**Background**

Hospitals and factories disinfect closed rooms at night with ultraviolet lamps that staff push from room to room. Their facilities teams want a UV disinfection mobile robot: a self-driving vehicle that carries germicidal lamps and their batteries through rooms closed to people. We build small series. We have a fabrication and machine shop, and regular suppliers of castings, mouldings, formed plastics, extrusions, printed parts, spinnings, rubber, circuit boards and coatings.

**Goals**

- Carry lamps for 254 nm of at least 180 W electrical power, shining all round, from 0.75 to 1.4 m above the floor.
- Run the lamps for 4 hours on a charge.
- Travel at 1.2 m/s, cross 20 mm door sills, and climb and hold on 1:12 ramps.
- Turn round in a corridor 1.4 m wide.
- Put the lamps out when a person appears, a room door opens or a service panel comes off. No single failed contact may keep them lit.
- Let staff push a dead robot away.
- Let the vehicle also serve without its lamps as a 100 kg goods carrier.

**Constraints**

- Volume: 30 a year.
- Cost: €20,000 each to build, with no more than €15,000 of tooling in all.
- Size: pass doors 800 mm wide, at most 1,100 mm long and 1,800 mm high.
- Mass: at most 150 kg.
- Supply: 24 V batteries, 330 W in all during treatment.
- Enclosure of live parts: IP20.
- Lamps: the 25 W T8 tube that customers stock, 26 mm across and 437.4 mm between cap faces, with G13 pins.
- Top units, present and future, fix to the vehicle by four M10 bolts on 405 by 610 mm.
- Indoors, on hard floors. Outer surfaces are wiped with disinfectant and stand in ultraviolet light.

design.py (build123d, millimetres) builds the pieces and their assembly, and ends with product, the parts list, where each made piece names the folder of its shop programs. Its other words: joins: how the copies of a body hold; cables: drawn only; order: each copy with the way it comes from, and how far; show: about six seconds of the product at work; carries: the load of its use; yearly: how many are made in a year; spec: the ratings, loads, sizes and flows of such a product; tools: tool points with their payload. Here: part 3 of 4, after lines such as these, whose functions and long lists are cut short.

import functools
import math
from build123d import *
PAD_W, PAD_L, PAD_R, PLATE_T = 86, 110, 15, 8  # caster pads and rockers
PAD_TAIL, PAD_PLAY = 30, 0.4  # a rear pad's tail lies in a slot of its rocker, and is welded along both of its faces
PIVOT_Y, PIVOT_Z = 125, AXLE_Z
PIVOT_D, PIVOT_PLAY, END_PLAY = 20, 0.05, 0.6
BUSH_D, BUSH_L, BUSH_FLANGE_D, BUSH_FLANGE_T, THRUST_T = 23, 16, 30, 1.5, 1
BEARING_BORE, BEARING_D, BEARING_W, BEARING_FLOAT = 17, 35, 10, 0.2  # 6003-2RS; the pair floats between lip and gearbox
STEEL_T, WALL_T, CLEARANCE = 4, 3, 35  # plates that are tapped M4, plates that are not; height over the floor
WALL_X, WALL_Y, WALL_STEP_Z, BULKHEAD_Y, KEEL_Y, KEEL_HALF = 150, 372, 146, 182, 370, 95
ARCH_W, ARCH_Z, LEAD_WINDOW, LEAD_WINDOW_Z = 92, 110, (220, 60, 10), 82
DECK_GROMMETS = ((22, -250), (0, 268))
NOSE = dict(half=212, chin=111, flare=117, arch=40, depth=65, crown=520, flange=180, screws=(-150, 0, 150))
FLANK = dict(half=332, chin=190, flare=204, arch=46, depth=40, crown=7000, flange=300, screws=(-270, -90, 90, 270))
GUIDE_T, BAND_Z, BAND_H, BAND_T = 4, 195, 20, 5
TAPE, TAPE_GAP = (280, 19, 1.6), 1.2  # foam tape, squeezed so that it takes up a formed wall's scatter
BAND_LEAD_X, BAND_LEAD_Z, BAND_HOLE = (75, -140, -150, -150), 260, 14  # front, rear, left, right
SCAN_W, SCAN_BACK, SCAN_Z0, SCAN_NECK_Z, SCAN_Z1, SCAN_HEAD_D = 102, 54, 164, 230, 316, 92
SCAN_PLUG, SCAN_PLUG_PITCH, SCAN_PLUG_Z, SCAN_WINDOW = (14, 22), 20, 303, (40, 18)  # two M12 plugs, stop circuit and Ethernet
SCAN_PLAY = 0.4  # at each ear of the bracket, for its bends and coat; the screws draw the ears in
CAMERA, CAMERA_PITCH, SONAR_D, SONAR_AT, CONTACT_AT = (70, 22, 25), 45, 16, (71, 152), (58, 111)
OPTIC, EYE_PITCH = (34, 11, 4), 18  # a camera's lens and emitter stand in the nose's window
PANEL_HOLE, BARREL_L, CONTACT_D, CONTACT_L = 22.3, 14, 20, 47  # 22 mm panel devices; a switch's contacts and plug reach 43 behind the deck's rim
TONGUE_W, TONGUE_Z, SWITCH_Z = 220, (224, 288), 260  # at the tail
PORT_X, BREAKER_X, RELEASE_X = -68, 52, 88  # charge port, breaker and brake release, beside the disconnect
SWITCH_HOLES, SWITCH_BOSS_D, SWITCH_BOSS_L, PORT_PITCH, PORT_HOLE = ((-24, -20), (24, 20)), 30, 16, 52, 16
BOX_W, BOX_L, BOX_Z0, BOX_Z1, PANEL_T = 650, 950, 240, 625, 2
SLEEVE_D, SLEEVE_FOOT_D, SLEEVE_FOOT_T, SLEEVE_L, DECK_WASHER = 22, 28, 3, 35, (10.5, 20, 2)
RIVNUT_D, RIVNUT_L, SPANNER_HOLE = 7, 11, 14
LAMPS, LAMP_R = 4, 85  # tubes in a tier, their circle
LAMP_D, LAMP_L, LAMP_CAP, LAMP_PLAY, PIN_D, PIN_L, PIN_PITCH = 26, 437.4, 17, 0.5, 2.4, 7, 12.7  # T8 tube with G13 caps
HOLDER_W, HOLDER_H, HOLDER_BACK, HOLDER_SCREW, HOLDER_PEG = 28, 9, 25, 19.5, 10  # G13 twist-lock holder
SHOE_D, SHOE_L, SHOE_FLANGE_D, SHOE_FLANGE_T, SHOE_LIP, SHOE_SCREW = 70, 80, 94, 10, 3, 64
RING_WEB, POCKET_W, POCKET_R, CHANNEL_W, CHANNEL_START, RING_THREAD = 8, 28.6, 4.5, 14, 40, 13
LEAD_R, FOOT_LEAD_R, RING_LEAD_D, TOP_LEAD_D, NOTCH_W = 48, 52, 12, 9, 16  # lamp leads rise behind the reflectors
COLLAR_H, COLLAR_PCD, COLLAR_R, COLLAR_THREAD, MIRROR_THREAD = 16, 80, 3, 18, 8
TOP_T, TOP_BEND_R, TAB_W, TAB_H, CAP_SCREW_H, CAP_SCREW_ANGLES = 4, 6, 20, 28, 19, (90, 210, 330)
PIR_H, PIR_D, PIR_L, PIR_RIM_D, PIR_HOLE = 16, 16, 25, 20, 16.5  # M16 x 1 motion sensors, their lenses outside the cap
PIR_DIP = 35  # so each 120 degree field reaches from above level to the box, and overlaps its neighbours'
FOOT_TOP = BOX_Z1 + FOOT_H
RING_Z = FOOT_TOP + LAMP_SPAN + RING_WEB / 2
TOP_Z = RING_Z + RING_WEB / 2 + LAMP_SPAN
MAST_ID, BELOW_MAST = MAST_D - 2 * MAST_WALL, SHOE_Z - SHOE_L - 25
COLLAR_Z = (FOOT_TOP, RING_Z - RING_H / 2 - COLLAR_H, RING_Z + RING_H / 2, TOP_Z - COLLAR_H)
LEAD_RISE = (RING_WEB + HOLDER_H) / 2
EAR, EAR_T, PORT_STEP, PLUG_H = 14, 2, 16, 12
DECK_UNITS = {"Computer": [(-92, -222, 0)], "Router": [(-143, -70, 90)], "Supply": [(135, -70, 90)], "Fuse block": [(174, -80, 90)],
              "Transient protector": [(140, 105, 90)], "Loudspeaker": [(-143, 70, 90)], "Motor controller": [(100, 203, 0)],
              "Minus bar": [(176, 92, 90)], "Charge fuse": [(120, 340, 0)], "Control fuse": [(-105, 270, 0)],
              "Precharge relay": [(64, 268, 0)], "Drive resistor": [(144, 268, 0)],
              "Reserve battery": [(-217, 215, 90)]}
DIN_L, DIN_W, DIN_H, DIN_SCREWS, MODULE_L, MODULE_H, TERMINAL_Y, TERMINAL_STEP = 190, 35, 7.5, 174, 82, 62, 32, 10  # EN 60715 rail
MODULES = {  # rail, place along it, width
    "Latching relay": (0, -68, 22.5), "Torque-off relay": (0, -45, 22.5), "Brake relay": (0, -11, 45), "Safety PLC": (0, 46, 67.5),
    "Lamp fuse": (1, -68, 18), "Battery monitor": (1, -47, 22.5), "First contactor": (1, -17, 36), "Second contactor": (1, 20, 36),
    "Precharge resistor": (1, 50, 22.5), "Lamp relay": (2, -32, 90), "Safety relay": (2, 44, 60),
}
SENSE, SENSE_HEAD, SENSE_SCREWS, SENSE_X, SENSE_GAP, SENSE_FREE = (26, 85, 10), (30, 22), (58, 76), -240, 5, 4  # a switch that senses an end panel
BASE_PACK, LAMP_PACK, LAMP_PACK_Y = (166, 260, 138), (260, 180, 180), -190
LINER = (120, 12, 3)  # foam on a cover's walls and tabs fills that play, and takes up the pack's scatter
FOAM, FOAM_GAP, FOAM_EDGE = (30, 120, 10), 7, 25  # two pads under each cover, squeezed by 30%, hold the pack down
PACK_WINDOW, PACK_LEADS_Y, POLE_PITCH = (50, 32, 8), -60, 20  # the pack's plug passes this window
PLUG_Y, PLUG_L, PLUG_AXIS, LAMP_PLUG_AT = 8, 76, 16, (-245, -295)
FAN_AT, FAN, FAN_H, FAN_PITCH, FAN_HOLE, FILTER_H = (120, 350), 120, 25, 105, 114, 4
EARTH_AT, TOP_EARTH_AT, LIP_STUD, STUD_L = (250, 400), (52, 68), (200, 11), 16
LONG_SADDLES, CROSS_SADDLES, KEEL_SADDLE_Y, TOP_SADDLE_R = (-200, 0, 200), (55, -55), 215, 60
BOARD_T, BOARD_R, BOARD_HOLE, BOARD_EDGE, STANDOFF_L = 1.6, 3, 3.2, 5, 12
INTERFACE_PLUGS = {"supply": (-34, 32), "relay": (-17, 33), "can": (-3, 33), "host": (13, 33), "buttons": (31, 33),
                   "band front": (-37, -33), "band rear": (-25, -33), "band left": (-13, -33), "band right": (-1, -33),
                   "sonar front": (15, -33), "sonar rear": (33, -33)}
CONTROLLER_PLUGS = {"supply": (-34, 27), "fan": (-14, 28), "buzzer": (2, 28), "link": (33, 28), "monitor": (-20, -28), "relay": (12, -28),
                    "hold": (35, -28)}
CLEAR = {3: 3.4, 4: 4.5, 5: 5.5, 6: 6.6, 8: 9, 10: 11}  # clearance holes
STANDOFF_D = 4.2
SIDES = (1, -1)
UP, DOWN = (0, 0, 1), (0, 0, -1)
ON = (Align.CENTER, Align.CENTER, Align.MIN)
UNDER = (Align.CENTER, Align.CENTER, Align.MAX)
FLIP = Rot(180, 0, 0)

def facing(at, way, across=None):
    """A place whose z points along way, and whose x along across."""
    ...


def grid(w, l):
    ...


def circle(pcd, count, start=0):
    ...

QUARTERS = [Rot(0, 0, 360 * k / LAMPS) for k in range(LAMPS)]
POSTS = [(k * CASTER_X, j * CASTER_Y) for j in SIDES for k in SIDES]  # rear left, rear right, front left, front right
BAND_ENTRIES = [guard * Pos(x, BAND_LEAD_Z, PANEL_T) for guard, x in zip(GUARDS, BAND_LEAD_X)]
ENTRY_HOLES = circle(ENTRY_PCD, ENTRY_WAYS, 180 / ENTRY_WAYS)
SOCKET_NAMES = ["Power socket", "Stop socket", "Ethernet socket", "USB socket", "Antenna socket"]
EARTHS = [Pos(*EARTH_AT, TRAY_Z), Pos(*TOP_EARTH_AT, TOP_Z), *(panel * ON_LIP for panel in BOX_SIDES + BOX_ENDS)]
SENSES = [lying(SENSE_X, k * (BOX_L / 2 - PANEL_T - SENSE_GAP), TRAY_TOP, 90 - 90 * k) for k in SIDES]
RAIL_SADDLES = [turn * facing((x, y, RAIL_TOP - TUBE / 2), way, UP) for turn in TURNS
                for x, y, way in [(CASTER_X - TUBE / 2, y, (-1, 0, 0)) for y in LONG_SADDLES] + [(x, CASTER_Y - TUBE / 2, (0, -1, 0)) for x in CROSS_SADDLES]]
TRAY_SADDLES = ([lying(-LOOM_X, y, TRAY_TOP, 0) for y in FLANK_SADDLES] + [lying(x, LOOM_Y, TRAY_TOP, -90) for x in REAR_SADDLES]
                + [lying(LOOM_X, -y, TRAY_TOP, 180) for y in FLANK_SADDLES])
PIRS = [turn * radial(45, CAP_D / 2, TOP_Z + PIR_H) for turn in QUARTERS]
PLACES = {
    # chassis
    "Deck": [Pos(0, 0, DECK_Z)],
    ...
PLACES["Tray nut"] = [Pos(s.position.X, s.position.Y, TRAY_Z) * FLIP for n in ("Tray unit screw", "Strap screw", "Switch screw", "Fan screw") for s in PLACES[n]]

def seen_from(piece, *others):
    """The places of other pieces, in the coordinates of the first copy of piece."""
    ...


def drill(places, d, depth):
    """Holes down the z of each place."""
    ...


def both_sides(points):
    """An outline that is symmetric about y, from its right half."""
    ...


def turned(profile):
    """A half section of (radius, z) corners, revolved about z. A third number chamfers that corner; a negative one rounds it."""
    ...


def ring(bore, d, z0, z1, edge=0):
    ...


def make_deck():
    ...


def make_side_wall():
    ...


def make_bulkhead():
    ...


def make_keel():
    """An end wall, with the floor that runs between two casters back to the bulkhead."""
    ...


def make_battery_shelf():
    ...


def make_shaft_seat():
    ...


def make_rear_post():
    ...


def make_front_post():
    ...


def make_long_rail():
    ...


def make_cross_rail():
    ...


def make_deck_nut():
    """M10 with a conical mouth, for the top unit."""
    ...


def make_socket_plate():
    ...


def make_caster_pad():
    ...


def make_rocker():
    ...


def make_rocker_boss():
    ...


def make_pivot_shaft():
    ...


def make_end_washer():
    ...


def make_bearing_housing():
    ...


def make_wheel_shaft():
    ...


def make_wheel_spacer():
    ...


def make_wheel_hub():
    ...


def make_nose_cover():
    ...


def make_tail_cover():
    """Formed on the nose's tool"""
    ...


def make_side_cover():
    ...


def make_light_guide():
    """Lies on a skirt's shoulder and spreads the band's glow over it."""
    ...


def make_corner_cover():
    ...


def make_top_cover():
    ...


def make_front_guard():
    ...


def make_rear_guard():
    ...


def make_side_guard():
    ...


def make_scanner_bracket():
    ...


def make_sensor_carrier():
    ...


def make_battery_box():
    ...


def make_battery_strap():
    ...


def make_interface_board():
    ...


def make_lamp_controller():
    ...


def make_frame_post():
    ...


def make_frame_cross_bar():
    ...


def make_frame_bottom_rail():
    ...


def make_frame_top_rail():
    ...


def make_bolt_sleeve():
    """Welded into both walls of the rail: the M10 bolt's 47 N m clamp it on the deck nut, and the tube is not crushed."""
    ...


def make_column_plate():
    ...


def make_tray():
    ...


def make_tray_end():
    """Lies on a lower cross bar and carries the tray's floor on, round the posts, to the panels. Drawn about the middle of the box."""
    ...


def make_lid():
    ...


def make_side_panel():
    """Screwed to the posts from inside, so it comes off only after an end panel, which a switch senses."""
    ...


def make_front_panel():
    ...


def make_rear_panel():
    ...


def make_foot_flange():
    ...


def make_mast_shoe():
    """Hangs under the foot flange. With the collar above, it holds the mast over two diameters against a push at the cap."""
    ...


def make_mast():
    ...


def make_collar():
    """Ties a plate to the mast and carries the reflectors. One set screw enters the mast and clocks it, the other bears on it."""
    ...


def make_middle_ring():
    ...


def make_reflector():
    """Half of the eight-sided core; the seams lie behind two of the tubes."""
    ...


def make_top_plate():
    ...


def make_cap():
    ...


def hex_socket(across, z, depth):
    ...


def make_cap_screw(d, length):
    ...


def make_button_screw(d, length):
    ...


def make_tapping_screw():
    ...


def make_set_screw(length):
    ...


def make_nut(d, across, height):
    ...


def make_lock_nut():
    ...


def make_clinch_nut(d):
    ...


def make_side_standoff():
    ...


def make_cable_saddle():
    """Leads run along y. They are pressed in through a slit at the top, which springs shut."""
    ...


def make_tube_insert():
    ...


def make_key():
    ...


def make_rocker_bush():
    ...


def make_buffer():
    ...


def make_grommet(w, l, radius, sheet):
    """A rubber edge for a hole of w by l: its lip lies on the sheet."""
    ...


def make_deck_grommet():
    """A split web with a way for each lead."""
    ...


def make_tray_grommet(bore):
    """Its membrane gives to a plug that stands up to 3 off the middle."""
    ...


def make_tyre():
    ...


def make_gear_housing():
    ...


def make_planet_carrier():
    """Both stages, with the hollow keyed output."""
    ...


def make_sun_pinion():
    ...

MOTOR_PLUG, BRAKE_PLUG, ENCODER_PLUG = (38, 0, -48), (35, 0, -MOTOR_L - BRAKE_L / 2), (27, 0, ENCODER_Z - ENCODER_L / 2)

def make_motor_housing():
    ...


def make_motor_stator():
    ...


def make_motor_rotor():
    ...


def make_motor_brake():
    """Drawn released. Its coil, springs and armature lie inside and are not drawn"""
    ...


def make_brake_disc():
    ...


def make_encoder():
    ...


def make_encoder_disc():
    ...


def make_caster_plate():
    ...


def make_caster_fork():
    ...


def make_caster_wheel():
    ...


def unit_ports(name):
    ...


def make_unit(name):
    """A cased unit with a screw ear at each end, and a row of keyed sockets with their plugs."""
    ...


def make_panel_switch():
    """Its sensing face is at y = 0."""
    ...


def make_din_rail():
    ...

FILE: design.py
def module_terminals(name):
    count = int((MODULES[name][2] - 2) / TERMINAL_STEP)
    return [TERMINAL_STEP * (k - (count - 1) / 2) for k in range(count)]


def make_module(name):
    """Clips on the rail; a row of terminals on each shoulder."""
    width = MODULES[name][2]
    half = [(0, DIN_H), (DIN_W / 2, DIN_H), (DIN_W / 2, DIN_H - 1), (DIN_W / 2 - 1.5, DIN_H - 1), (DIN_W / 2 - 1.5, 3), (MODULE_L / 2, 3),
            (MODULE_L / 2, MODULE_H - 4), (22.5, MODULE_H - 4), (22.5, MODULE_H + 12)]
    with BuildPart() as part:
        with BuildSketch(Plane.YZ):
            Polygon(*both_sides(half[1:]), align=None)
        extrude(amount=width / 2, both=True)
        with Locations(*[(x, k * TERMINAL_Y, MODULE_H) for x in module_terminals(name) for k in SIDES]):
            Box(8, 10, 4, align=UNDER)
        with Locations((0, 6, MODULE_H + 12)):
            Box(width - 8, 10, 4, align=ON)
    return part.part


def make_battery(pack):
    with BuildPart() as part:
        Box(*pack, align=ON)
        fillet(part.edges().filter_by(Axis.Z) + part.edges().group_by(Axis.Z)[-1], 4)
    return part.part


def make_battery_plug():
    """Both halves of a two-pole connector, mated."""
    with BuildPart() as part:
        Box(38, PLUG_L, PLUG_AXIS + 7, align=ON)
        fillet(part.edges().filter_by(Axis.Y).group_by(Axis.Z)[-1], 6)
        with Locations((0, 0, PLUG_AXIS + 7)):
            with GridLocations(0, 14, 1, 5):
                Box(40, 2, 1.5, align=UNDER, mode=Mode.SUBTRACT)
    return part.part


def make_scanner_body():
    """Hangs head down; -y looks out from the corner."""
    with BuildPart() as part:
        with BuildSketch(Plane.XY.offset(SCAN_NECK_Z)):
            Circle(SCAN_W / 2)
            Rectangle(SCAN_W, SCAN_BACK, align=(Align.CENTER, Align.MIN))
        extrude(amount=SCAN_Z1 - SCAN_NECK_Z)
        chamfer(part.faces().sort_by(Axis.Z)[-1].edges(), 3)
        drill(seen_from("Scanner body", "Scanner screw")[:4], 5, STEEL_T + SCAN_PLAY + 8)
        with Locations(*[facing((k * SCAN_PLUG_PITCH / 2, SCAN_BACK, SCAN_PLUG_Z), (0, 1, 0)) for k in SIDES]):
            Cylinder(SCAN_PLUG[0] / 2, SCAN_PLUG[1], align=ON)
    return part.part


def make_scanner_head():
    r = SCAN_HEAD_D / 2
    return turned([(0, SCAN_Z0), (r, SCAN_Z0, -4), (r, SCAN_Z0 + 9), (r - 1, SCAN_Z0 + 9), (r - 7, SCAN_NECK_Z - 4), (r - 2, SCAN_NECK_Z - 4), (r - 2, SCAN_NECK_Z), (0, SCAN_NECK_Z)])


def make_depth_camera():
    with BuildPart() as part:
        with BuildSketch():
            SlotOverall(*CAMERA[:2])
        extrude(amount=CAMERA[2])
        with BuildSketch(Plane.XY.offset(CAMERA[2])):
            SlotOverall(*OPTIC[:2])
        extrude(amount=OPTIC[2])
        drill([Pos(k * EYE_PITCH / 2, 0, CAMERA[2] + OPTIC[2]) for k in SIDES], 8, 0.5)
        drill([Pos(k * CAMERA_PITCH / 2, 0, 0) * FLIP for k in SIDES], 3, 6)
    return part.part


def make_charging_contact():
    with BuildPart() as part:
        Box(20, 36, 8, align=ON)
        Box(12, 30, 14, align=ON)
        drill([Pos(0, 10, 0) * FLIP], 3, 7)
    return part.part


def make_ultrasonic_sensor():
    return turned([(0, 0), (SONAR_D / 2, 0, 1), (SONAR_D / 2, 22, -1), (SONAR_D / 2 - 2, 22), (SONAR_D / 2 - 2, 21), (0, 21)])


def make_light_band(length):
    with BuildPart() as part:
        Box(length, BAND_H, BAND_T, align=ON)
        fillet(part.edges().filter_by(Axis.X).group_by(Axis.Z)[-1], 2)
    return part.part


FRONTS = {  # half sections of what stands in front of the panel
    "button": [(14, 0), (14, 2), (11, 3), (10, 3), (10, 2), (0, 3.5)],
    "socket": [(14, 0), (14, 3), (8, 3), (8, -9), (0, -9)],
    "mushroom": [(15, 0), (15, 10), (9, 10), (9, 18), (20, 18), (20, 28, -6), (0, 31)],
    "key": [(14, 0), (14, 5), (9, 9), (0, 9)],
    "selector": [(14, 0), (14, 3), (10, 5), (0, 5)],
    "buzzer": [(14, 0), (14, 10, -3), (4, 10), (4, 7), (0, 7)],
    "antenna": [(16, 0), (16, 6), (13, 26, -6), (0, 26)],
}


def make_panel_device(front, contacts=False):
    """A 22 mm panel device with a threaded barrel."""
    with BuildPart() as part:
        add(turned([(0, -BARREL_L), (11, -BARREL_L), (11, 0), *FRONTS[front]]))
        if contacts:
            Cylinder(CONTACT_D / 2, CONTACT_L, align=UNDER)
        if front in ("key", "selector"):
            with Locations((0, 0, FRONTS[front][-1][1])):
                Box(2.5 if front == "key" else 6, 16, 16, align=ON)
    return part.part


DECK_PLUG_D, DECK_PLUG_H, MEMBRANE_GRIP = 20, 80, 0.5


def make_deck_plug():
    """Its locking sleeve reaches above the tray."""
    return turned([(0, -8), (8, -8, 1), (8, 3), (DECK_PLUG_D / 2, 3, 1), (DECK_PLUG_D / 2, 62), (6, 68), (4.5, DECK_PLUG_H), (0, DECK_PLUG_H)])


def make_disconnect_switch():
    with BuildPart() as part:
        with BuildSketch():
            RectangleRounded(60, 52, 5)
            with Locations(*SWITCH_HOLES):
                Circle(CLEAR[4] / 2, mode=Mode.SUBTRACT)
        extrude(amount=EAR_T)
        Box(36, 44, 20, align=ON)
        Cylinder(SWITCH_BOSS_D / 2, SWITCH_BOSS_L, align=UNDER)
        add(ring(0, 44, 20, 34))
        with Locations((0, 0, 23)):
            with PolarLocations(24, 8):
                Cylinder(5, 12, align=ON, mode=Mode.SUBTRACT)
    return part.part


def make_charge_port():
    with BuildPart() as part:
        with BuildSketch():
            SlotCenterToCenter(PORT_PITCH, 12)
            with GridLocations(PORT_PITCH, 0, 2, 1):
                Circle(CLEAR[4] / 2, mode=Mode.SUBTRACT)
        extrude(amount=EAR_T)
        Box(38, 20, 20, align=ON)
        drill([Pos(k * 8, 0, 20) for k in SIDES], 11, 14)
    return part.part


def fan_frame(height):
    with BuildPart() as part:
        with BuildSketch():
            RectangleRounded(FAN, FAN, 6)
            Circle(FAN_HOLE / 2, mode=Mode.SUBTRACT)
            with Locations(*grid(FAN_PITCH, FAN_PITCH)):
                Circle(CLEAR[4] / 2, mode=Mode.SUBTRACT)
        extrude(amount=height)
    return part.part


def make_fan():
    with BuildPart() as part:
        add(fan_frame(FAN_H))
        Cylinder(22, FAN_H - 3, align=ON)
        with PolarLocations(0, 2):
            Box(FAN - 2, 5, 3, align=ON)
        with Locations((0, 0, FAN_H / 2)):
            with PolarLocations(36, 7):
                Box(36, 22, 1.5, rotation=(35, 0, 0))
    return part.part


def make_fan_filter():
    with BuildPart() as part:
        add(fan_frame(FILTER_H))
        with GridLocations(8, 0, 13, 1):
            Box(2, FAN - 2, FILTER_H, align=ON)
    return part.part


def make_lamp_holder():
    """The pins slide in by the slot, and a quarter turn locks them."""
    with BuildPart() as part:
        with BuildSketch() as outline:
            Rectangle(HOLDER_BACK, HOLDER_W, align=(Align.MAX, Align.CENTER))
            fillet(outline.vertices().group_by(Axis.X)[0], POCKET_R + 1)
            Circle(HOLDER_W / 2)
        extrude(amount=HOLDER_H)
        Cylinder(HOLDER_PEG / 2 - 0.1, 2.5, align=UNDER)
        with Locations((0, 0, HOLDER_H)):
            Cylinder((PIN_PITCH + PIN_D) / 2 + 0.02, PIN_L + 0.3, align=UNDER, mode=Mode.SUBTRACT)
            Box(HOLDER_W, PIN_D + 0.6, PIN_L + 0.3, align=(Align.MIN, Align.CENTER, Align.MAX), mode=Mode.SUBTRACT)
        with Locations((-HOLDER_SCREW, 0, 0)):  # takes a screw's head, or keeps a nut from turning
            add(hex_socket(5.8, HOLDER_H, 3.5), mode=Mode.SUBTRACT)
            Hole(CLEAR[3] / 2)
    return part.part


def make_uv_tube():
    return ring(LAMP_D - 2, LAMP_D, LAMP_CAP - LAMP_L / 2, LAMP_L / 2 - LAMP_CAP)


def make_tube_cap():
    with BuildPart() as part:
        add(turned([(0, -LAMP_CAP), (LAMP_D / 2, -LAMP_CAP), (LAMP_D / 2, -LAMP_CAP + 4), (LAMP_D / 2 - 0.5, -LAMP_CAP + 5), (LAMP_D / 2 - 0.5, 0, -1), (0, 0)]))
        with GridLocations(0, PIN_PITCH, 1, 2):
            Cylinder(PIN_D / 2, PIN_L, align=ON)
    return part.part


def make_motion_sensor():
    """A threaded barrel, and a lens in a ball that looks down."""
    with BuildPart() as part:
        add(turned([(0, -PIR_L), (PIR_D / 2, -PIR_L), (PIR_D / 2, 0), (PIR_RIM_D / 2, 0), (PIR_RIM_D / 2, 2, 0.5), (0, 2)]))
        with Locations(Pos(0, 0, 3) * Rot(PIR_DIP, 0, 0)):
            Sphere(7)
            add(turned([(0, 0), (4.5, 0), (4.5, 8, -2), (0, 8)]))
    return part.part


def placed(name, piece):
    return [at * piece for at in PLACES[name]]


if __name__ == "__main__":
    assembly = Compound(children=[
        *placed("Deck", make_deck()),  # Deck
        *placed("Side wall", make_side_wall()),  # Side wall
        *placed("Bulkhead", make_bulkhead()),  # Bulkhead
        *placed("Keel", make_keel()),  # Keel
        *placed("Battery shelf", make_battery_shelf()),  # Battery shelf
        *placed("Shaft seat", make_shaft_seat()),  # Shaft seat
        *placed("Rear post", make_rear_post()),  # Rear post
        *placed("Front post", make_front_post()),  # Front post
        *placed("Long rail", make_long_rail()),  # Long rail
        *placed("Cross rail", make_cross_rail()),  # Cross rail
        *placed("Deck nut", make_deck_nut()),  # Deck nut
        *placed("Socket plate", make_socket_plate()),  # Socket plate
        *placed("Caster pad", make_caster_pad()),  # Caster pad
        *placed("Pivot shaft", make_pivot_shaft()),  # Pivot shaft
        *placed("Shaft set screw", make_set_screw(6)),  # Shaft set screw
        *placed("Thrust washer", ring(PIVOT_D + 0.2, 36, 0, THRUST_T)),  # Thrust washer
        *placed("Rocker", make_rocker()),  # Rocker
        *placed("Rocker boss", make_rocker_boss()),  # Rocker boss
        *placed("Rocker bush", make_rocker_bush()),  # Rocker bush
        *placed("Buffer", make_buffer()),  # Buffer
        *placed("End washer", make_end_washer()),  # End washer
        *placed("End screw", make_cap_screw(6, 16)),  # End screw
        *placed("Bearing housing", make_bearing_housing()),  # Bearing housing
        *placed("Bearing outer ring", ring(23.3, BEARING_D, 0, BEARING_W)),  # Bearing outer ring
        *placed("Bearing inner ring", ring(BEARING_BORE, 22.8, 0, BEARING_W)),  # Bearing inner ring
        *placed("Wheel shaft", make_wheel_shaft()),  # Wheel shaft
        *placed("Key", make_key()),  # Key
        *placed("Wheel spacer", make_wheel_spacer()),  # Wheel spacer

        *placed("Wheel hub", make_wheel_hub()),  # Wheel hub
        *placed("Tyre", make_tyre()),  # Tyre
        *placed("Gear housing", make_gear_housing()),  # Gear housing
        *placed("Planet carrier", make_planet_carrier()),  # Planet carrier
        *placed("Sun pinion", make_sun_pinion()),  # Sun pinion
        *placed("Motor housing", make_motor_housing()),  # Motor housing
        *placed("Motor stator", make_motor_stator()),  # Motor stator
        *placed("Motor rotor", make_motor_rotor()),  # Motor rotor
        *placed("Motor brake", make_motor_brake()),  # Motor brake
        *placed("Brake disc", make_brake_disc()),  # Brake disc
        *placed("Encoder", make_encoder()),  # Encoder
        *placed("Encoder disc", make_encoder_disc()),  # Encoder disc
        *placed("Drive bolt", make_cap_screw(5, 45)),  # Drive bolt
        *placed("Motor screw", make_cap_screw(4, 16)),  # Motor screw
        *placed("Caster plate", make_caster_plate()),  # Caster plate
        *placed("Caster fork", make_caster_fork()),  # Caster fork
        *placed("Caster wheel", make_caster_wheel()),  # Caster wheel
        *placed("Caster bolt", make_cap_screw(8, 12)),  # Caster bolt
        *placed("Base battery", make_battery(BASE_PACK)),  # Base battery
        *placed("Battery box", make_battery_box()),  # Battery box
        *placed("Battery box screw", make_button_screw(4, 8)),  # Battery box screw
        *placed("Battery grommet", make_grommet(*PACK_WINDOW, PANEL_T)),  # Battery grommet
        *placed("Battery pad", Box(*FOAM, align=UNDER)),  # Battery pad
        *placed("Battery liner", Box(*LINER, align=UNDER)),  # Battery liner
        *placed("Battery plug", make_battery_plug()),  # Battery plug
        *placed("Computer", make_unit("Computer")),  # Computer
        *placed("Router", make_unit("Router")),  # Router
        *placed("Supply", make_unit("Supply")),  # Supply
        *placed("Fuse block", make_unit("Fuse block")),  # Fuse block
        *placed("Charge fuse", make_unit("Charge fuse")),  # Charge fuse
        *placed("Control fuse", make_unit("Control fuse")),  # Control fuse
        *placed("Transient protector", make_unit("Transient protector")),  # Transient protector
        *placed("Loudspeaker", make_unit("Loudspeaker")),  # Loudspeaker
        *placed("Motor controller", make_unit("Motor controller")),  # Motor controller
        *placed("Precharge relay", make_unit("Precharge relay")),  # Precharge relay
        *placed("Drive resistor", make_unit("Drive resistor")),  # Drive resistor
        *placed("Reserve battery", make_unit("Reserve battery")),  # Reserve battery
        *placed("Minus bar", make_unit("Minus bar")),  # Minus bar
        *placed("Deck screw", make_button_screw(4, 8)),  # Deck screw
        *placed("DIN rail", make_din_rail()),  # DIN rail
        *placed("Latching relay", make_module("Latching relay")),  # Latching relay
        *placed("Torque-off relay", make_module("Torque-off relay")),  # Torque-off relay
        *placed("Brake relay", make_module("Brake relay")),  # Brake relay
        *placed("Safety PLC", make_module("Safety PLC")),  # Safety PLC
        *placed("Lamp fuse", make_module("Lamp fuse")),  # Lamp fuse
        *placed("Battery monitor", make_module("Battery monitor")),  # Battery monitor
        *placed("First contactor", make_module("First contactor")),  # First contactor
        *placed("Second contactor", make_module("Second contactor")),  # Second contactor
        *placed("Precharge resistor", make_module("Precharge resistor")),  # Precharge resistor
        *placed("Lamp relay", make_module("Lamp relay")),  # Lamp relay
        *placed("Safety relay", make_module("Safety relay")),  # Safety relay
        *placed("Interface board", make_interface_board()),  # Interface board
        *placed("Lamp controller", make_lamp_controller()),  # Lamp controller
        *placed("Standoff", ring(3, STANDOFF_D, 0, STANDOFF_L)),  # Standoff
        *placed("Board screw", make_cap_screw(3, 8)),  # Board screw
        *placed("Deck grommet", make_deck_grommet()),  # Deck grommet
        *placed("Bulkhead grommet", make_grommet(*LEAD_WINDOW, WALL_T)),  # Bulkhead grommet
        *placed("Cable saddle", make_cable_saddle()),  # Cable saddle
        *placed("Scanner bracket", make_scanner_bracket()),  # Scanner bracket
        *placed("Bracket screw", make_button_screw(4, 8)),  # Bracket screw
        *placed("Scanner body", make_scanner_body()),  # Scanner body
        *placed("Scanner head", make_scanner_head()),  # Scanner head
        *placed("Scanner screw", make_button_screw(5, 10)),  # Scanner screw
        *placed("Sensor carrier", make_sensor_carrier()),  # Sensor carrier
        *placed("Carrier screw", make_button_screw(4, 8)),  # Carrier screw
        *placed("Depth camera", make_depth_camera()),  # Depth camera
        *placed("Charging contact", make_charging_contact()),  # Charging contact
        *placed("Sensor screw", make_cap_screw(3, 8)),  # Sensor screw
        *placed("Ultrasonic sensor", make_ultrasonic_sensor()),  # Ultrasonic sensor
        *placed("Power button", make_panel_device("button", contacts=True)),  # Power button
        *placed("Reset button", make_panel_device("button", contacts=True)),  # Reset button
        *placed("Disconnect switch", make_disconnect_switch()),  # Disconnect switch
        *placed("Charge port", make_charge_port()),  # Charge port
        *placed("Main breaker", make_panel_device("button")),  # Main breaker
        *placed("Brake release", make_panel_device("selector", contacts=True)),  # Brake release
        *placed("Corner screw", make_button_screw(4, 8)),  # Corner screw
        *placed("Power socket", make_panel_device("socket")),  # Power socket
        *placed("Stop socket", make_panel_device("socket")),  # Stop socket
        *placed("Ethernet socket", make_panel_device("socket")),  # Ethernet socket
        *placed("USB socket", make_panel_device("socket")),  # USB socket
        *placed("Antenna socket", make_panel_device("socket")),  # Antenna socket
        *placed("Deck plug", make_deck_plug()),  # Deck plug
        *placed("Panel nut", ring(22, 28, 0, 4)),  # Panel nut
        *placed("Nose cover", make_nose_cover()),  # Nose cover
        *placed("Tail cover", make_tail_cover()),  # Tail cover
        *placed("Side cover", make_side_cover()),  # Side cover
        *placed("Front guard", make_front_guard()),  # Front guard
        *placed("Rear guard", make_rear_guard()),  # Rear guard
        *placed("Side guard", make_side_guard()),  # Side guard
        *placed("Band grommet", make_grommet(BAND_HOLE, BAND_HOLE, BAND_HOLE / 2, PANEL_T)),  # Band grommet
        *placed("Cover screw", make_button_screw(4, 10)),  # Cover screw
        *placed("Foam tape", Box(*TAPE, align=UNDER)),  # Foam tape
        *placed("Light guide", make_light_guide()),  # Light guide
        *placed("End light band", make_light_band(2 * NOSE["flange"] - 10)),  # End light band
        *placed("Side light band", make_light_band(2 * FLANK["flange"] - 10)),  # Side light band
        *placed("Corner cover", make_corner_cover()),  # Corner cover
        *placed("Corner cover screw", make_tapping_screw()),  # Corner cover screw
        *placed("Top cover", make_top_cover()),  # Top cover
        *placed("Frame post", make_frame_post()),  # Frame post
        *placed("Frame cross bar", make_frame_cross_bar()),  # Frame cross bar
        *placed("Frame bottom rail", make_frame_bottom_rail()),  # Frame bottom rail
        *placed("Frame top rail", make_frame_top_rail()),  # Frame top rail
        *placed("Bolt sleeve", make_bolt_sleeve()),  # Bolt sleeve
        *placed("Column plate", make_column_plate()),  # Column plate
        *placed("Deck washer", ring(*DECK_WASHER[:2], 0, DECK_WASHER[2])),  # Deck washer
        *placed("Deck bolt", make_cap_screw(10, 55)),  # Deck bolt
        *placed("Rivet nut", ring(5, RIVNUT_D, -RIVNUT_L, 0)),  # Rivet nut
        *placed("Tube insert", make_tube_insert()),  # Tube insert
        *placed("Tray end", make_tray_end()),  # Tray end
        *placed("Tray", make_tray()),  # Tray
        *placed("Tray screw", make_button_screw(5, 16)),  # Tray screw
        *placed("Tray nut", make_clinch_nut(4)),  # Tray nut
        *placed("Tray grommet", make_tray_grommet(DECK_PLUG_D - MEMBRANE_GRIP)),  # Tray grommet
        *placed("Blind grommet", make_tray_grommet(0)),  # Blind grommet
        *placed("Inverter", make_unit("Inverter")),  # Inverter
        *placed("Charger", make_unit("Charger")),  # Charger
        *placed("Ballast", make_unit("Ballast")),  # Ballast
        *placed("Panel switch", make_panel_switch()),  # Panel switch
        *placed("Switch screw", make_cap_screw(4, 16)),  # Switch screw
        *placed("Mains fuse", make_unit("Mains fuse")),  # Mains fuse
        *placed("Mains relay", make_unit("Mains relay")),  # Mains relay
        *placed("Door receiver", make_unit("Door receiver")),  # Door receiver
        *placed("Earth bar", make_unit("Earth bar")),  # Earth bar
        *placed("Lamp battery", make_battery(LAMP_PACK)),  # Lamp battery
        *placed("Battery strap", make_battery_strap()),  # Battery strap
        *placed("Strap screw", make_button_screw(4, 8)),  # Strap screw
        *placed("Tray unit screw", make_button_screw(4, 8)),  # Tray unit screw
        *placed("Fan", make_fan()),  # Fan
        *placed("Fan filter", make_fan_filter()),  # Fan filter
        *placed("Fan screw", make_cap_screw(4, 35)),  # Fan screw
        *placed("Earth stud", ring(0, 5, 0, STUD_L)),  # Earth stud
        *placed("Lid", make_lid()),  # Lid
        *placed("Lid stud", ring(0, 5, 0, STUD_L)),  # Lid stud
        *placed("Stud nut", make_lock_nut()),  # Stud nut
        *placed("Earth nut", make_lock_nut()),  # Earth nut
        *placed("Side panel", make_side_panel()),  # Side panel
        *placed("Side standoff", make_side_standoff()),  # Side standoff
        *placed("Side screw", make_button_screw(5, 10)),  # Side screw
        *placed("Return nut", make_clinch_nut(5)),  # Return nut
        *placed("Front panel", make_front_panel()),  # Front panel
        *placed("Rear panel", make_rear_panel()),  # Rear panel
        *placed("Panel screw", make_button_screw(5, 10)),  # Panel screw
        *placed("Stop button", make_panel_device("mushroom", contacts=True)),  # Stop button
        *placed("Key switch", make_panel_device("key", contacts=True)),  # Key switch
        *placed("Buzzer", make_panel_device("buzzer")),  # Buzzer
        *placed("Mains inlet", make_panel_device("socket")),  # Mains inlet
        *placed("Antenna", make_panel_device("antenna")),  # Antenna
        *placed("Door antenna", make_panel_device("antenna")),  # Door antenna
        *placed("Foot flange", make_foot_flange()),  # Foot flange
        *placed("Foot screw", make_cap_screw(6, 25)),  # Foot screw
        *placed("Mast", make_mast()),  # Mast
        *placed("Collar", make_collar()),  # Collar
        *placed("Collar bolt", make_cap_screw(5, 25)),  # Collar bolt
        *placed("Mast shoe", make_mast_shoe()),  # Mast shoe
        *placed("Shoe bolt", make_cap_screw(5, 35)),  # Shoe bolt
        *placed("Shoe set screw", make_set_screw(10)),  # Shoe set screw
        *placed("Mast end grommet", make_grommet(MAST_ID, MAST_ID, MAST_ID / 2, SHOE_LIP)),  # Mast end grommet
        *placed("Collar set screw", make_set_screw(20)),  # Collar set screw
        *placed("Middle ring", make_middle_ring()),  # Middle ring
        *placed("Top plate", make_top_plate()),  # Top plate
        *placed("Top plate nut", make_clinch_nut(5)),  # Top plate nut
        *placed("Lead grommet", ring(TOP_LEAD_D - 3.5, TOP_LEAD_D, 0, TOP_T)),  # Lead grommet
        *placed("Reflector", make_reflector()),  # Reflector
        *placed("Reflector screw", make_button_screw(3, 6)),  # Reflector screw
        *placed("Lamp holder", make_lamp_holder()),  # Lamp holder
        *placed("Holder screw", make_cap_screw(3, 12)),  # Holder screw
        *placed("Ring holder screw", make_cap_screw(3, 25)),  # Ring holder screw
        *placed("Ring holder nut", make_nut(3, 5.5, 2.4)),  # Ring holder nut
        *placed("UV tube", make_uv_tube()),  # UV tube
        *placed("Tube cap", make_tube_cap()),  # Tube cap
        *placed("Motion sensor", make_motion_sensor()),  # Motion sensor
        *placed("Sensor nut", ring(PIR_D, PIR_RIM_D, 0, 3)),  # Sensor nut
        *placed("Cap", make_cap()),  # Cap
        *placed("Cap screw", make_button_screw(4, 8)),  # Cap screw
    ])


# ================================================================ wiring
BEND, GATE, LANE = 3.3, 22, 6  # a bend's radius in diameters; the straight run on each side of a saddle; the pitch of the leads in it
LANES = [(LANE * (k - 1.5), LANE * (row + 1)) for row in range(6) for k in range(4)]


def point(name, x, y, z, copy=0):
    return (PLACES[name][copy] * Pos(x, y, z)).position


def port(name, k, copy=0):
    x, y, z = unit_ports(name)[k]
    return point(name, x, y, z + PLUG_H, copy)


def terminal(name, row, k=0):
    return point(name, module_terminals(name)[k], row * TERMINAL_Y, MODULE_H)


def interface(plug, shift=0):
    x, y = INTERFACE_PLUGS[plug]
    return point("Interface board", x + shift, y, BOARD_T)


def controller(plug):
    return point("Lamp controller", *CONTROLLER_PLUGS[plug], BOARD_T)


def behind(name, length, x=0, copy=0, depth=BARREL_L):
    """Straight out of the back of a panel device."""
    return [point(name, x, 0, -z, copy) for z in (depth, depth + length)]


def poles(copy, end):
    """Straight out of one end of a battery plug: plus, and minus."""
    return [[point("Battery plug", k * POLE_PITCH / 2, end * y, PLUG_AXIS, copy) for y in (PLUG_L / 2, PLUG_L / 2 + GATE)] for k in SIDES]


def level(p, z):
    return Vector(p[0], p[1], z) if isinstance(p, tuple) else Vector(p.X, p.Y, z)


def down_to(z, *way):
    """A run at height z, which comes down on its last point."""
    return [*(level(p, z) for p in way), way[-1]]


def away(z, start, *way):
    """From a terminal to height z, and on at that height."""
    return [start, *(level(p, z) for p in (start, *way))]


def over(z, start, *way):
    return [*away(z, start, *way), way[-1]]


def lead(d, colour, corners, body="chassis"):
    """A cable along corners. Up to the end of its first bend it is on body, and from there on the chassis."""
    corners = [Vector(p) for p in corners]
    corners = [p for p, before in zip(corners, [None] + corners) if p != before]
    ways = [(b - a).normalized() for a, b in zip(corners, corners[1:])]
    through = [(corners[0], ways[0])]
    for p, a, b in zip(corners[1:], ways, ways[1:]):
        back = BEND * d * math.tan(math.radians(a.get_angle(b)) / 2)
        through += [(p - a * back, a), (p + b * back, b)] if back > 0.2 else []
    through.append((corners[-1], ways[-1]))
    return {"d": d, "finish": f"{colour} plastic",
            "through": [["chassis" if k > 2 else body, [round(v, 2) for v in p], [round(v, 3) for v in way]] for k, (p, way) in enumerate(through)]}


class Loom:
    """Leads that share a row of saddles. Each takes the first lane that is free in all of its saddles."""

    def __init__(self, saddles, lanes, height=0):
        """height: where leads cross over the units on their way to a lane, if not at the lane's own."""
        self.saddles, self.lanes, self.height, self.taken = saddles, lanes, height, set()

    def branch(self, d, corners, gate, lane):
        foot = corners[-1]
        z = max(gate.Z, self.height + lane[0])
        if len(corners) == 1 or z - foot.Z > 2 * BEND * d:
            return [*corners, level(foot, z), level(gate, z)]
        return [*corners, level(gate, foot.Z)] if self.height else corners

    def lead(self, d, colour, start, numbers, end):
        """start and end are terminals that point up, or the corners of the way out of one."""
        start, end = ([Vector(p) for p in way] if isinstance(way, list) else [way] for way in (start, end))
        lane = next(lane for lane in self.lanes if not any((n, lane) in self.taken for n in numbers))
        self.taken |= {(n, lane) for n in numbers}
        run = start[-1:]
        for n in numbers:
            gates = [(self.saddles[n] * Pos(lane[0], k * GATE, lane[1])).position for k in SIDES]
            run += sorted(gates, key=lambda gate: (gate - run[-1]).length)
        return lead(d, colour, self.branch(d, start, run[1], lane) + run[1:] + self.branch(d, end, run[-1], lane)[::-1])


def riser(grommet, slot, way):
    """Along a way under the deck, and on to below a hole of a grommet; the last two slots share the middle one."""
    return [*way, level(Vector(DECK_GROMMETS[grommet]) + Vector([*ENTRY_HOLES, (2, 0), (-2, 0)][slot]), way[-1].Z)]


def base_cables():
    loom = Loom(RAIL_SADDLES, LANES[::-1])
    drive, fused, minus_bar, control, precharge = (functools.partial(port, name)
                                                   for name in ("Motor controller", "Fuse block", "Minus bar", "Control fuse", "Precharge relay"))
    plc = functools.partial(terminal, "Safety PLC")
    (plus, minus), cell = poles(0, 1), point("Base battery", 0, PACK_LEADS_Y, BASE_PACK[2])
    battery_side, load_side = (behind("Disconnect switch", 30, k * 7, depth=SWITCH_BOSS_L) for k in (-1, 1))
    charge_plus, charge_minus = (behind("Charge port", 28, k * 3, depth=0) for k in (-1, 1))
    under = lambda name, z=294, y=272: away(z, point(name, 0, 0, -BARREL_L), (point(name, 0, 0, 0).X, y))
    scanner = lambda k, j, x: [*(point("Scanner body", j * SCAN_PLUG_PITCH / 2, SCAN_BACK + SCAN_PLUG[1] + y, SCAN_PLUG_Z, k) for y in (0, 7)),
                               Vector(SIDES[k] * x, -SIDES[k] * (338 - 7 * j), SCAN_PLUG_Z)]
    switch = lambda name, length, x=0, y=0: [point(name, x, y, -CONTACT_L - z) for z in (0, length)]
    button = lambda name, length, x, z: [*(way := switch(name, length, x)), level(way[1], z), level((way[1].X + 10, -265), z)]
    # A band's lead bows out, and enters square through its guard's grommet
    foot = BAND_Z + BAND_H - BAND_LEAD_Z, TAPE_GAP + BAND_T / 2 - PANEL_T
    band = [[(at * Pos(0, y, z)).position for y, z in (foot, (foot[0] + 10, foot[1]), (-20, 15), (0, 15), (0, -25))] for at in BAND_ENTRIES]
    cables = [
        # power
        *(lead(5, colour, [cell + Vector(pole[0].X, 0, 0), Vector(pole[0].X, cell.Y, pole[0].Z), pole[0]]) for colour, pole in zip(("red", "black"), poles(0, -1))),
        loom.lead(5, "red", plus, (2, 3), [*battery_side, (-20, 265, 290)]),
        lead(5, "red", load_side + behind("Main breaker", 32, -5)[::-1]),
        lead(5, "red", [*behind("Main breaker", 20, 5), *down_to(288, (-57, 312), (-120, 290), terminal("Latching relay", 1))]),
        lead(5, "red", over(284, terminal("Latching relay", -1), terminal("Torque-off relay", -1, 1))),
        loom.lead(5, "red", terminal("Torque-off relay", 1, 1), (4,), drive(0)),
        loom.lead(4, "red", terminal("Torque-off relay", -1, 1), (4,), precharge(0)),
        lead(4, "red", over(270, precharge(2), port("Drive resistor", 0))),
        lead(4, "red", over(292, port("Drive resistor", 1), drive(0))),
        lead(5, "black", [minus[0], *down_to(minus[0].Z, (minus[0].X, 100), minus_bar(3))]),
        loom.lead(5, "black", minus_bar(5), (2,), drive(1)),
        loom.lead(4, "black", minus_bar(0), (1,), port("Supply", 2)),
        loom.lead(4, "red", terminal("Latching relay", -1, 1), (4, 3, 2), port("Transient protector", 1)),
        loom.lead(4, "red", port("Transient protector", 0), (1,), port("Supply", 1)),
        # logic rail
        lead(5, "grey", over(312, port("Supply", 0), fused(3))),
        lead(4, "grey", over(290, fused(0), (174, -175), interface("supply"))),
        loom.lead(4, "grey", fused(1), (0, 9), port("Computer", 7)),
        loom.lead(4, "grey", fused(2), (0, 9, 8, 7), port("Router", 0)),
        loom.lead(4, "grey", fused(4), (1, 2, 3), plc(1, 5)),
        loom.lead(4, "grey", fused(5), (1, 2, 3, 4), under("Power socket")),
        loom.lead(3, "grey", fused(6), (1, 2), drive(8)),
        # control rail
        lead(5, "red", over(280, terminal("Latching relay", 1), control(0))),
        loom.lead(3, "black", control(5), (3, 2), minus_bar(2)),
        lead(3, "blue", over(274, control(1), terminal("Latching relay", 1, 1))),
        lead(3, "blue", [*under("Stop socket", 300, 310), *down_to(300, control(3))]),
        loom.lead(3, "blue", button("Power button", 22, 4, 296), (7, 6, 5), away(308, control(2), (-145, 262))),
        lead(3, "blue", over(260, control(4), (-105, 287), (-175, 287), port("Reserve battery", 0))),
        lead(3, "blue", [*switch("Brake release", 22, 8), *down_to(275, (-175, 282), port("Reserve battery", 1))]),
        # stop circuit, brakes and buttons
        lead(3, "yellow", over(284, plc(-1, 0), terminal("Torque-off relay", -1, 0))),
        lead(3, "yellow", over(298, plc(-1, 4), precharge(1))),
        lead(3, "yellow", [*switch("Brake release", 16, -5, 3), *down_to(280, (-76, 290), plc(-1, 1))]),
        lead(3, "yellow", [*switch("Brake release", 16, 5, 3), *down_to(276, (-89, 290), terminal("Brake relay", 1, 3))]),
        lead(3, "yellow", over(286, plc(-1, 5), drive(2))),
        lead(4, "yellow", [*under("Stop socket", 304), *down_to(304, plc(1, 1))]),
        loom.lead(4, "yellow", [*scanner(0, 1, 165), (150, -265, SCAN_PLUG_Z)], (0, 1, 2, 3), plc(1, 4)),
        lead(4, "yellow", [*scanner(1, -1, 150), *down_to(SCAN_PLUG_Z, (-128, 290), plc(1, 0))]),
        loom.lead(3, "blue", button("Power button", 28, -2, 290), (8, 9), interface("buttons")),
        loom.lead(3, "yellow", button("Reset button", 12, 0, 302), (7, 6), plc(-1, 2)),
        # data and light bands
        lead(4, "blue", over(284, port("Computer", 0), port("Router", 1))),
        loom.lead(3, "grey", port("Computer", 1), (6,), port("Loudspeaker", 0)),
        loom.lead(4, "grey", port("Computer", 2), (6, 5, 4), under("USB socket", y=285)),
        loom.lead(4, "blue", port("Computer", 3), (6,), plc(-1, 3)),
        lead(4, "grey", over(284, port("Computer", 6), (60, -165), interface("host"))),
        loom.lead(4, "blue", port("Router", 3), (6, 5), [*under("Ethernet socket", y=300), (-110, 260, 294)]),
        loom.lead(3, "brown", port("Router", 4), (6, 5, 4), under("Antenna socket")),
        loom.lead(4, "blue", [*scanner(0, -1, 150), (120, -265, SCAN_PLUG_Z)], (9, 8, 7), port("Router", 5)),
        loom.lead(4, "blue", [*scanner(1, 1, 170), (-160, 265, SCAN_PLUG_Z)], (5, 6), port("Router", 2)),
        loom.lead(3, "blue", interface("can"), (1, 2), drive(3)),
        loom.lead(3, "grey", interface("relay"), (1, 2, 3, 4), terminal("Latching relay", 1, 1)),
        lead(3, "grey", [*band[0], *down_to(BAND_LEAD_Z, interface("band front"))]),
        loom.lead(3, "grey", [*band[1], (172, 265, BAND_LEAD_Z)], (2, 1, 0), interface("band rear")),
        lead(3, "grey", [*band[2], *down_to(BAND_LEAD_Z, (170, -180), interface("band left"))]),
        loom.lead(3, "grey", [*band[3], (-180, 120, BAND_LEAD_Z)], (6, 7, 8, 9), interface("band right")),
        # charging
        lead(4, "red", [*charge_plus, *down_to(SWITCH_Z, port("Charge fuse", 1))]),
        loom.lead(4, "black", [*charge_minus, (80, 300, 280), (120, 265, 280)], (2,), minus_bar(4)),
        lead(4, "red", [*battery_side, *down_to(SWITCH_Z, port("Charge fuse", 0))]),
    ]
    for k, (side, j) in enumerate(zip(("left", "right"), SIDES)):
        motor, encoders = point("Motor housing", *MOTOR_PLUG, k), [point("Encoder", *ENCODER_PLUG, k) + Vector(0, 3 * n, 0) for n in SIDES]
        sonar = [point("Ultrasonic sensor", 0, 0, 0, k + 2 * end) for end in (0, 1)]
        camera, contact = point("Depth camera", 0, 0, 0, k), point("Charging contact", 0, -6, 0, k)
        release = switch("Brake release", 26 + 6 * k, -3 * j, -5)
        inward = lambda p: [p, Vector(p.X, math.copysign(KEEL_Y - 30, p.Y), p.Z)]
        # Over the pivot shaft with slack for the rocker's travel, then through the bulkhead and the keel's saddle
        slack = lambda p, top, z: [p, level(p, top), Vector(p.X, PIVOT_Y - 45, top), *(Vector(6 * j, y, z) for y in (BULKHEAD_Y - 15, KEEL_SADDLE_Y + 12))]
        rise = lambda way, z, end: [*way, *down_to(z, way[-1], end)]
        cables += [
            lead(6, "orange", rise(riser(1, (6, 5)[k], slack(motor, 121, 77)), 262 + 8 * k, drive(7 - k)), f"{side} rocker"),
            lead(4, "grey", rise(riser(1, (7, 4)[k], slack(encoders[0], 112, 70)), 252 + 5 * k, drive(5 - k)), f"{side} rocker"),
            lead(4, "yellow", rise(riser(1, (0, 3)[k], slack(encoders[1], 118, 65)), 280 + 5 * k, plc(1, 3 - k)), f"{side} rocker"),
            lead(3, "yellow", [*(way := riser(1, 8 + k, slack(point("Motor brake", *BRAKE_PLUG, k), 112, 60))), level(way[-1], release[0].Z),
                               *release[::-1]], f"{side} rocker"),
            loom.lead(6, "orange", terminal("Brake relay", 1, k), (4, 3), drive(7 - k)),
            loom.lead(3, "grey", riser(1, 2 - k, inward(sonar[1])), (3, 2, 1, 0), interface("sonar rear", 4 * k - 2)),
            lead(3, "grey", rise(riser(0, 7 - k, inward(sonar[0])), 244, interface("sonar front", 4 * k - 2))),
            lead(4, "grey", rise(riser(0, 3 + k, inward(camera)), 290 + 6 * k, port("Computer", 4 + k))),
            loom.lead(4, ("red", "black")[k], riser(0, 1 + k, inward(contact)), (0, 1, 2)[:3 - k],
                      (away(290, port("Charge fuse", 2), (150, 265)), minus_bar(1))[k]),
        ]
    return cables


def top_cables():
    loom = Loom(TRAY_SADDLES, LANES, 500)
    safety, lamps, first, second = (functools.partial(terminal, name) for name in ("Safety relay", "Lamp relay", "First contactor", "Second contactor"))
    earth, door = (functools.partial(port, name) for name in ("Earth bar", "Door receiver"))
    (plus, minus), cell = poles(1, 1), point("Lamp battery", 0, PACK_LEADS_Y, LAMP_PACK[2])
    plug = [point("Deck plug", 0, 0, DECK_PLUG_H, k) for k in range(4)]
    rear = lambda name, x=0: behind(name, 40, x, -1)
    switch = lambda name: behind(name, 25, 0, -1, CONTACT_L)
    direct = lambda way, end: [*way, *down_to(way[-1].Z, end)]
    stud = [point("Earth stud", 0, 0, STUD_L, k) for k in range(len(EARTHS))]
    hanging = lambda p: [p, level(p, 560)]
    sensed = [point("Panel switch", 0, -SENSE_HEAD[0] / 2, SENSE_HEAD[1], k) for k in range(len(SENSES))]
    fan = [point("Fan", FAN / 2 + x, 0, FAN_H / 2) for x in (0, 15)]
    eyes = [behind("Motion sensor", 18, 0, k, PIR_L) for k in range(len(PIRS))]
    down_mast = lambda top, x, y: [Vector(x, y, top), Vector(x, y, BELOW_MAST)]
    cables = [
        # lamp rail
        *(lead(5, colour, [*over(596 + 3 * j, cell + Vector(j * POLE_PITCH / 2, 0, 0), pole[1]), pole[0]])
          for colour, j, pole in zip(("red", "black"), SIDES, poles(1, -1))),
        lead(5, "red", [plus[0], *over(474, plus[1], terminal("Lamp fuse", -1))]),
        loom.lead(5, "black", minus, (0, 1, 2, 3, 4), port("Inverter", 1)),
        lead(5, "red", over(482, terminal("Lamp fuse", 1), terminal("Battery monitor", -1))),
        lead(5, "red", over(482, terminal("Battery monitor", 1), first(-1))),
        lead(5, "red", over(482, first(1), second(-1))),
        loom.lead(5, "red", second(1), (1, 2, 3, 4), port("Inverter", 0)),
        *(lead(3, "red", over(472, second(row), terminal("Precharge resistor", row, 1))) for row in SIDES),
        lead(3, "black", [minus[0], *over(476, minus[1], terminal("Battery monitor", 1, 1))]),
        loom.lead(3, "grey", terminal("Battery monitor", -1, 1), (1, 2), controller("monitor")),
        # charging
        lead(5, "grey", direct(rear("Mains inlet", -3), port("Mains fuse", 1))),
        loom.lead(5, "grey", port("Mains fuse", 0), (7, 8, 9), port("Charger", 2)),
        lead(4, "grey", over(462, port("Mains fuse", 0), port("Mains relay", 1))),
        loom.lead(4, "black", port("Charger", 1), (9, 8, 7, 6), port("Inverter", 1)),
        loom.lead(4, "red", port("Charger", 0), (9, 8, 7, 6, 5, 4, 3, 2, 1), terminal("Lamp fuse", 1)),
        # earth
        lead(3, "green", direct(rear("Mains inlet", 3), stud[0])),
        loom.lead(3, "green", stud[0], (7,), earth(5)),
        loom.lead(3, "green", port("Inverter", 6), (7,), earth(4)),
        loom.lead(3, "green", away(TOP_Z + 36, stud[1]) + down_mast(TOP_Z + 36, 6, 10), (8,), earth(1)),
        lead(3, "green", direct(hanging(stud[2]), earth(6))),
        loom.lead(3, "green", hanging(stud[3]), (1, 2, 3, 4, 5, 6, 7), earth(3)),
        loom.lead(3, "green", hanging(stud[4]), (10, 9), earth(0)),
        loom.lead(3, "green", hanging(stud[5]), (4, 5, 6, 7), earth(2)),
        # deck plugs
        loom.lead(4, "grey", plug[0], (4,), controller("supply")),
        loom.lead(4, "grey", plug[0], (3,), safety(1, 0)),
        loom.lead(4, "yellow", plug[1], (3,), safety(1, 1)),
        loom.lead(4, "grey", plug[2], (4,), controller("link")),
        lead(3, "brown", direct(rear("Antenna"), plug[3])),
        lead(3, "blue", direct(switch("Power button"), plug[1])),
        # stop circuit
        loom.lead(3, "yellow", switch("Reset button"), (3,), safety(1, 2)),
        loom.lead(4, "yellow", switch("Stop button"), (6, 5, 4), safety(-1, 4)),
        loom.lead(3, "yellow", sensed[0], (3,), safety(-1, 0)),
        loom.lead(3, "yellow", sensed[1], (0, 1, 2), safety(-1, 1)),
        loom.lead(3, "yellow", port("Mains relay", 0), (6, 5, 4), safety(-1, 3)),
        # lamp interlock and controller
        lead(4, "yellow", over(476, safety(1, 3), lamps(1, 7))),
        loom.lead(4, "yellow", switch("Key switch"), (3,), lamps(-1, 7)),
        loom.lead(4, "yellow", [*eyes[0], *down_mast(eyes[0][0].Z, 2, 2)], (2,), lamps(-1, 6)),
        *(lead(4, "yellow", eyes[-k] + eyes[-k - 1][::-1]) for k in range(len(PIRS) - 1)),
        lead(4, "yellow", over(484, door(0), lamps(-1, 5))),
        lead(3, "grey", over(488, door(1), plug[0])),
        lead(3, "brown", direct(rear("Door antenna"), door(2))),
        lead(4, "grey", over(476, controller("relay"), lamps(1, 5))),
        lead(4, "yellow", over(484, controller("hold"), lamps(-1, 4))),
        loom.lead(3, "yellow", lamps(-1, 0), (1,), first(-1, 2)),
        loom.lead(3, "yellow", lamps(-1, 1), (1,), second(-1, 2)),
        loom.lead(3, "grey", rear("Buzzer"), (4,), controller("buzzer")),
        loom.lead(3, "grey", fan, (6, 5, 4), controller("fan")),
    ]
    for k, turn in enumerate(QUARTERS):
        at = lambda r, z, y=0: (turn * Pos(r, y, z)).position
        ballast, (a, b, c) = (2, 3, 1, 0)[k], [(FOOT_LEAD_R + x, y) for x, y in circle(4.4, 3, -120)]
        feed = lambda n, r, y=0: [port("Ballast", n, ballast), level(port("Ballast", n, ballast), 462), at(r, BELOW_MAST, y)]
        climb = lambda n, r, y, lane: [*feed(n, r, y), at(r, FOOT_TOP + 2 * COLLAR_H, y), at(LEAD_R, COLLAR_Z[1] - COLLAR_H, lane)]
        cables += [
            loom.lead(5, "grey", port("Inverter", 2 + k), (7, 8), port("Ballast", 4, ballast)),
            lead(3.5, "white", [*feed(0, LAMP_R), point("Lamp holder", 0, 0, -2.5, k)]),
            *(lead(3.5, "white", [*climb(n, *foot, lane), *(at(r, RING_Z + way * LEAD_RISE, lane) for r in (LEAD_R, LAMP_R - HOLDER_BACK))])
              for n, foot, lane, way in ((1, a, -3.8, -1), (2, b, 0, 1))),
            lead(3.5, "white", [*climb(3, *c, 3.8), at(LEAD_R, COLLAR_Z[2] + 2 * COLLAR_H, 3.8), at(LEAD_R, COLLAR_Z[3] - COLLAR_H),
                                *down_to(TOP_Z + 28, at(LEAD_R, 0), point("Lamp holder", 0, 0, -2.5, 12 + k))]),
        ]
    return cables


# ================================================================ names, joins and order
def every(*names):
    return [f"{name}-{k + 1}" for name in names for k in range(len(PLACES[name]))]


def some(name, *numbers):
    return [f"{name}-{k}" for k in numbers]


def share(k, parts, *names):
    """The k-th of so many equal shares of each piece's copies."""
    return [copy for name in names for copy in every(name)[k * len(PLACES[name]) // parts:(k + 1) * len(PLACES[name]) // parts]]


def each(copies, others, how):
    """Joins copy by copy; a shorter list of others is shared out evenly."""
    return [[copy, others[k * len(others) // len(copies)], how] for k, copy in enumerate(copies)]


def way_of(copy, local):
    name, _, number = copy.rpartition("-")
    place = PLACES[name][int(number) - 1]
    return tuple(round(v, 4) + 0 for v in (place * Pos(local)).position - place.position)


def put(copies, way=None, travel=0):
    return [{"put": copies, **({"from": way, "travel": travel} if way else {})}]


def singly(copies, travel):
    return [step for copy in copies for step in fit([copy], travel)]


def fit(copies, travel, local=UP):
    """Each copy comes in along its own axis."""
    ways = dict.fromkeys(way_of(copy, local) for copy in copies)
    return [step for way in ways for step in put([c for c in copies if way_of(c, local) == way], way, travel)]


def group(name, steps, way=None, travel=0, path=None):
    return [{"group": name, "steps": steps}, {"put": ["@" + name], **({"path": path} if path else {"from": way, "travel": travel})}]


GEARBOX, MOTOR = ("Gear housing", "Planet carrier", "Sun pinion"), ("Motor housing", "Motor stator", "Motor rotor", "Motor brake", "Brake disc", "Encoder", "Encoder disc")
CASTER = ("Caster plate", "Caster fork", "Caster wheel")


def caster_steps(k):
    beside_wheel = [[0, 0, -45], [0, math.copysign(140, POSTS[k][1]), 0]]
    return put(share(k, 4, *CASTER), DOWN, 200) + [{"put": [bolt], "path": beside_wheel} for bolt in share(k, 4, "Caster bolt")]


def rocker_steps(k):
    side, outward, inward = ("left", "right")[k], (SIDES[k], 0, 0), (-SIDES[k], 0, 0)
    own = lambda *names: share(k, 2, *names)
    bearing = lambda n: share(2 * k + n, 4, "Bearing inner ring", "Bearing outer ring")
    shaft = put(own("Wheel shaft")) + put(bearing(0), inward, 40) + put(bearing(1), outward, 50) + fit(own("Key")[:1], 10)
    steps = (put(own("Rocker")) + put(own("Rocker boss"), outward, 60) + put(some("Caster pad", k + 1), (0, 1, 0), PAD_L + PAD_TAIL) + fit(own("Rocker bush"), 25)
             + group(f"{side} bearing unit", put(own("Bearing housing")) + group(f"{side} shaft", shaft, inward, 100), inward, 80)
             + put(own(*GEARBOX), inward, 40) + fit(own("Drive bolt"), 55) + put(own(*MOTOR), inward, 30) + fit(own("Motor screw"), 25)
             + put(own("Wheel spacer"), outward, 40) + fit(own("Key")[1:], 10)
             + group(f"{side} wheel", put(own("Wheel hub")) + put(own("Tyre"), outward, 40), outward, 40)
             + fit(some("End washer", k + 1), 20) + fit(some("End screw", k + 1), 25) + caster_steps(k))
    return group(f"{side} rocker", steps, outward, 280)


def rail_steps(rail):
    clipped = [step for name, (on, *_) in MODULES.items() if on == rail for step in fit(every(name), DIN_L, (1, 0, 0))]
    return group(f"rail {rail + 1}", put(some("DIN rail", rail + 1)) + clipped, UP, 200)

def chassis_steps():
    steps = put(every("Deck"))
    for k, x in enumerate(SIDES):
        steps += group(f"wall {k + 1}", put(some("Side wall", k + 1)) + put(some("Shaft seat", k + 1), (x, 0, 0), 40), DOWN, 170)
    steps += put(every("Battery shelf"), (0, -1, 0), 580) + put(every("Bulkhead"), DOWN, 170) + put(every("Keel"), DOWN, 170)
    for k in (1, 2):
        steps += group(f"front leg {k}", put(some("Caster pad", k + 2)) + put(some("Front post", k), UP, 20), DOWN, 320)
    return (steps + put(every("Rear post"), UP, 160) + put(every("Long rail"), UP, 50) + put(every("Cross rail"), UP, 50)
            + fit(every("Deck nut"), 30) + put(every("Socket plate"), UP, 30))


def cover_steps(k, cover):
    return put(every(cover)) + fit(some("Battery grommet", k + 1), 10) + put(share(k, 2, "Battery pad"), DOWN, 20) + fit(share(k, 2, "Battery liner"), 10, DOWN)


def base_steps():
    steps = (chassis_steps() + put(share(0, 2, "Standoff"), DOWN, 20) + fit(every("Buffer"), 15) + fit(every("Deck grommet", "Bulkhead grommet"), 10)
             + put(every("Pivot shaft"), (1, 0, 0), 480) + fit(every("Shaft set screw"), 15) + fit(every("Thrust washer"), 90)
             + rocker_steps(0) + rocker_steps(1) + fit(some("End washer", 3, 4), 20) + fit(some("End screw", 3, 4), 25) + caster_steps(2) + caster_steps(3)
             + put(every("Base battery"), UP, 230)
             + group("battery box", cover_steps(0, "Battery box") + put(some("Battery plug", 1), UP, 10), UP, 230)
             + fit(every("Battery box screw"), 15) + put(every(*[n for n in DECK_UNITS if n != "Reserve battery"]), UP, 160)
             + [{"put": copies, "path": [[0, 0, 45], [-130, 0, 0]]}  # between the deck's rim and the long rail
                for copies in (every("Reserve battery"), every("Deck screw")[-4:-2])]
             + rail_steps(0) + fit(every("Deck screw")[:-4] + every("Deck screw")[-2:], 15)
             + put(every("Interface board"), UP, 150) + fit(share(0, 2, "Board screw"), 15) + fit(share(0, 2, "Power button", "Reset button"), CONTACT_L + 10))
    off_contacts = CONTACT_L - STEEL_T + 0.5
    for nut in some("Panel nut", 1, 2):
        steps += [{"put": [nut], "path": [[off_contacts * v for v in way_of(nut, UP)], [30, 0, 0], [0, 0, 140]]}]
    for k, (name, x, back) in enumerate((("Main breaker", BREAKER_X, BARREL_L + 2), ("Brake release", RELEASE_X, off_contacts))):
        steps += fit(every(name), back + 14) + [{"put": some("Panel nut", k + 3), "path": [[0, -back, 0], [x + 68, 0, 0], [0, 0, 110]]}]
    steps += (fit(every(*SOCKET_NAMES), 30) + fit(every("Panel nut")[4:9], 20) + fit(every("Disconnect switch", "Charge port"), 30)
              + fit(every("Cable saddle")[:len(RAIL_SADDLES) + 1], 10) + fit(every("Corner screw"), 15) + fit(every("Scanner bracket"), 30) + fit(every("Bracket screw"), 15))
    for k in range(2):
        scanner, carrier = share(k, 2, "Scanner body", "Scanner head"), some("Sensor carrier", k + 1)
        sensors = fit(every("Depth camera", "Charging contact"), 20) + fit(every("Sensor screw"), 15) if k == 0 else []
        steps += put(scanner, way_of(scanner[0], (0, -1, 0)), 80)
        steps += group(f"carrier {k + 1}", put(carrier) + sensors + fit(share(k, 2, "Ultrasonic sensor"), 25), way_of(carrier[0], UP), 60)
    return (steps + fit(every("Scanner screw", "Carrier screw"), 15) + fit(every("Corner cover"), 150, (0, 1, 0)) + fit(every("Corner cover screw"), 15)
            + fit(every("Nose cover", "Tail cover", "Side cover"), 90) + fit(every("Front guard", "Rear guard", "Side guard"), 60)
            + fit(every("Band grommet"), 10) + fit(every("Cover screw"), 15)
            + fit(every("Foam tape")[:2], 40, (0, -1, 1)) + fit(every("Foam tape")[2:], 70) + fit(every("Light guide"), 15, (0, -1, 1))
            + fit(every("End light band", "Side light band"), 70) + put(every("Top cover"), UP, 80))


def frame_steps():
    steps = put(some("Frame cross bar", 1)) + put(every("Frame bottom rail"), UP, 50) + put(every("Bolt sleeve"), DOWN, 40) + put(some("Frame cross bar", 2), UP, 50)
    steps += put(every("Frame post"), UP, 60) + put(some("Frame cross bar", 3, 4), UP, 50) + put(every("Frame top rail"), UP, 50)
    steps += put(some("Frame cross bar", 5, 6), UP, 50) + put(every("Column plate"), UP, 30) + fit(every("Tray end"), 50, (0, 1, 0))
    return steps + fit(every("Rivet nut"), 20) + put(every("Tube insert"), DOWN, 20)
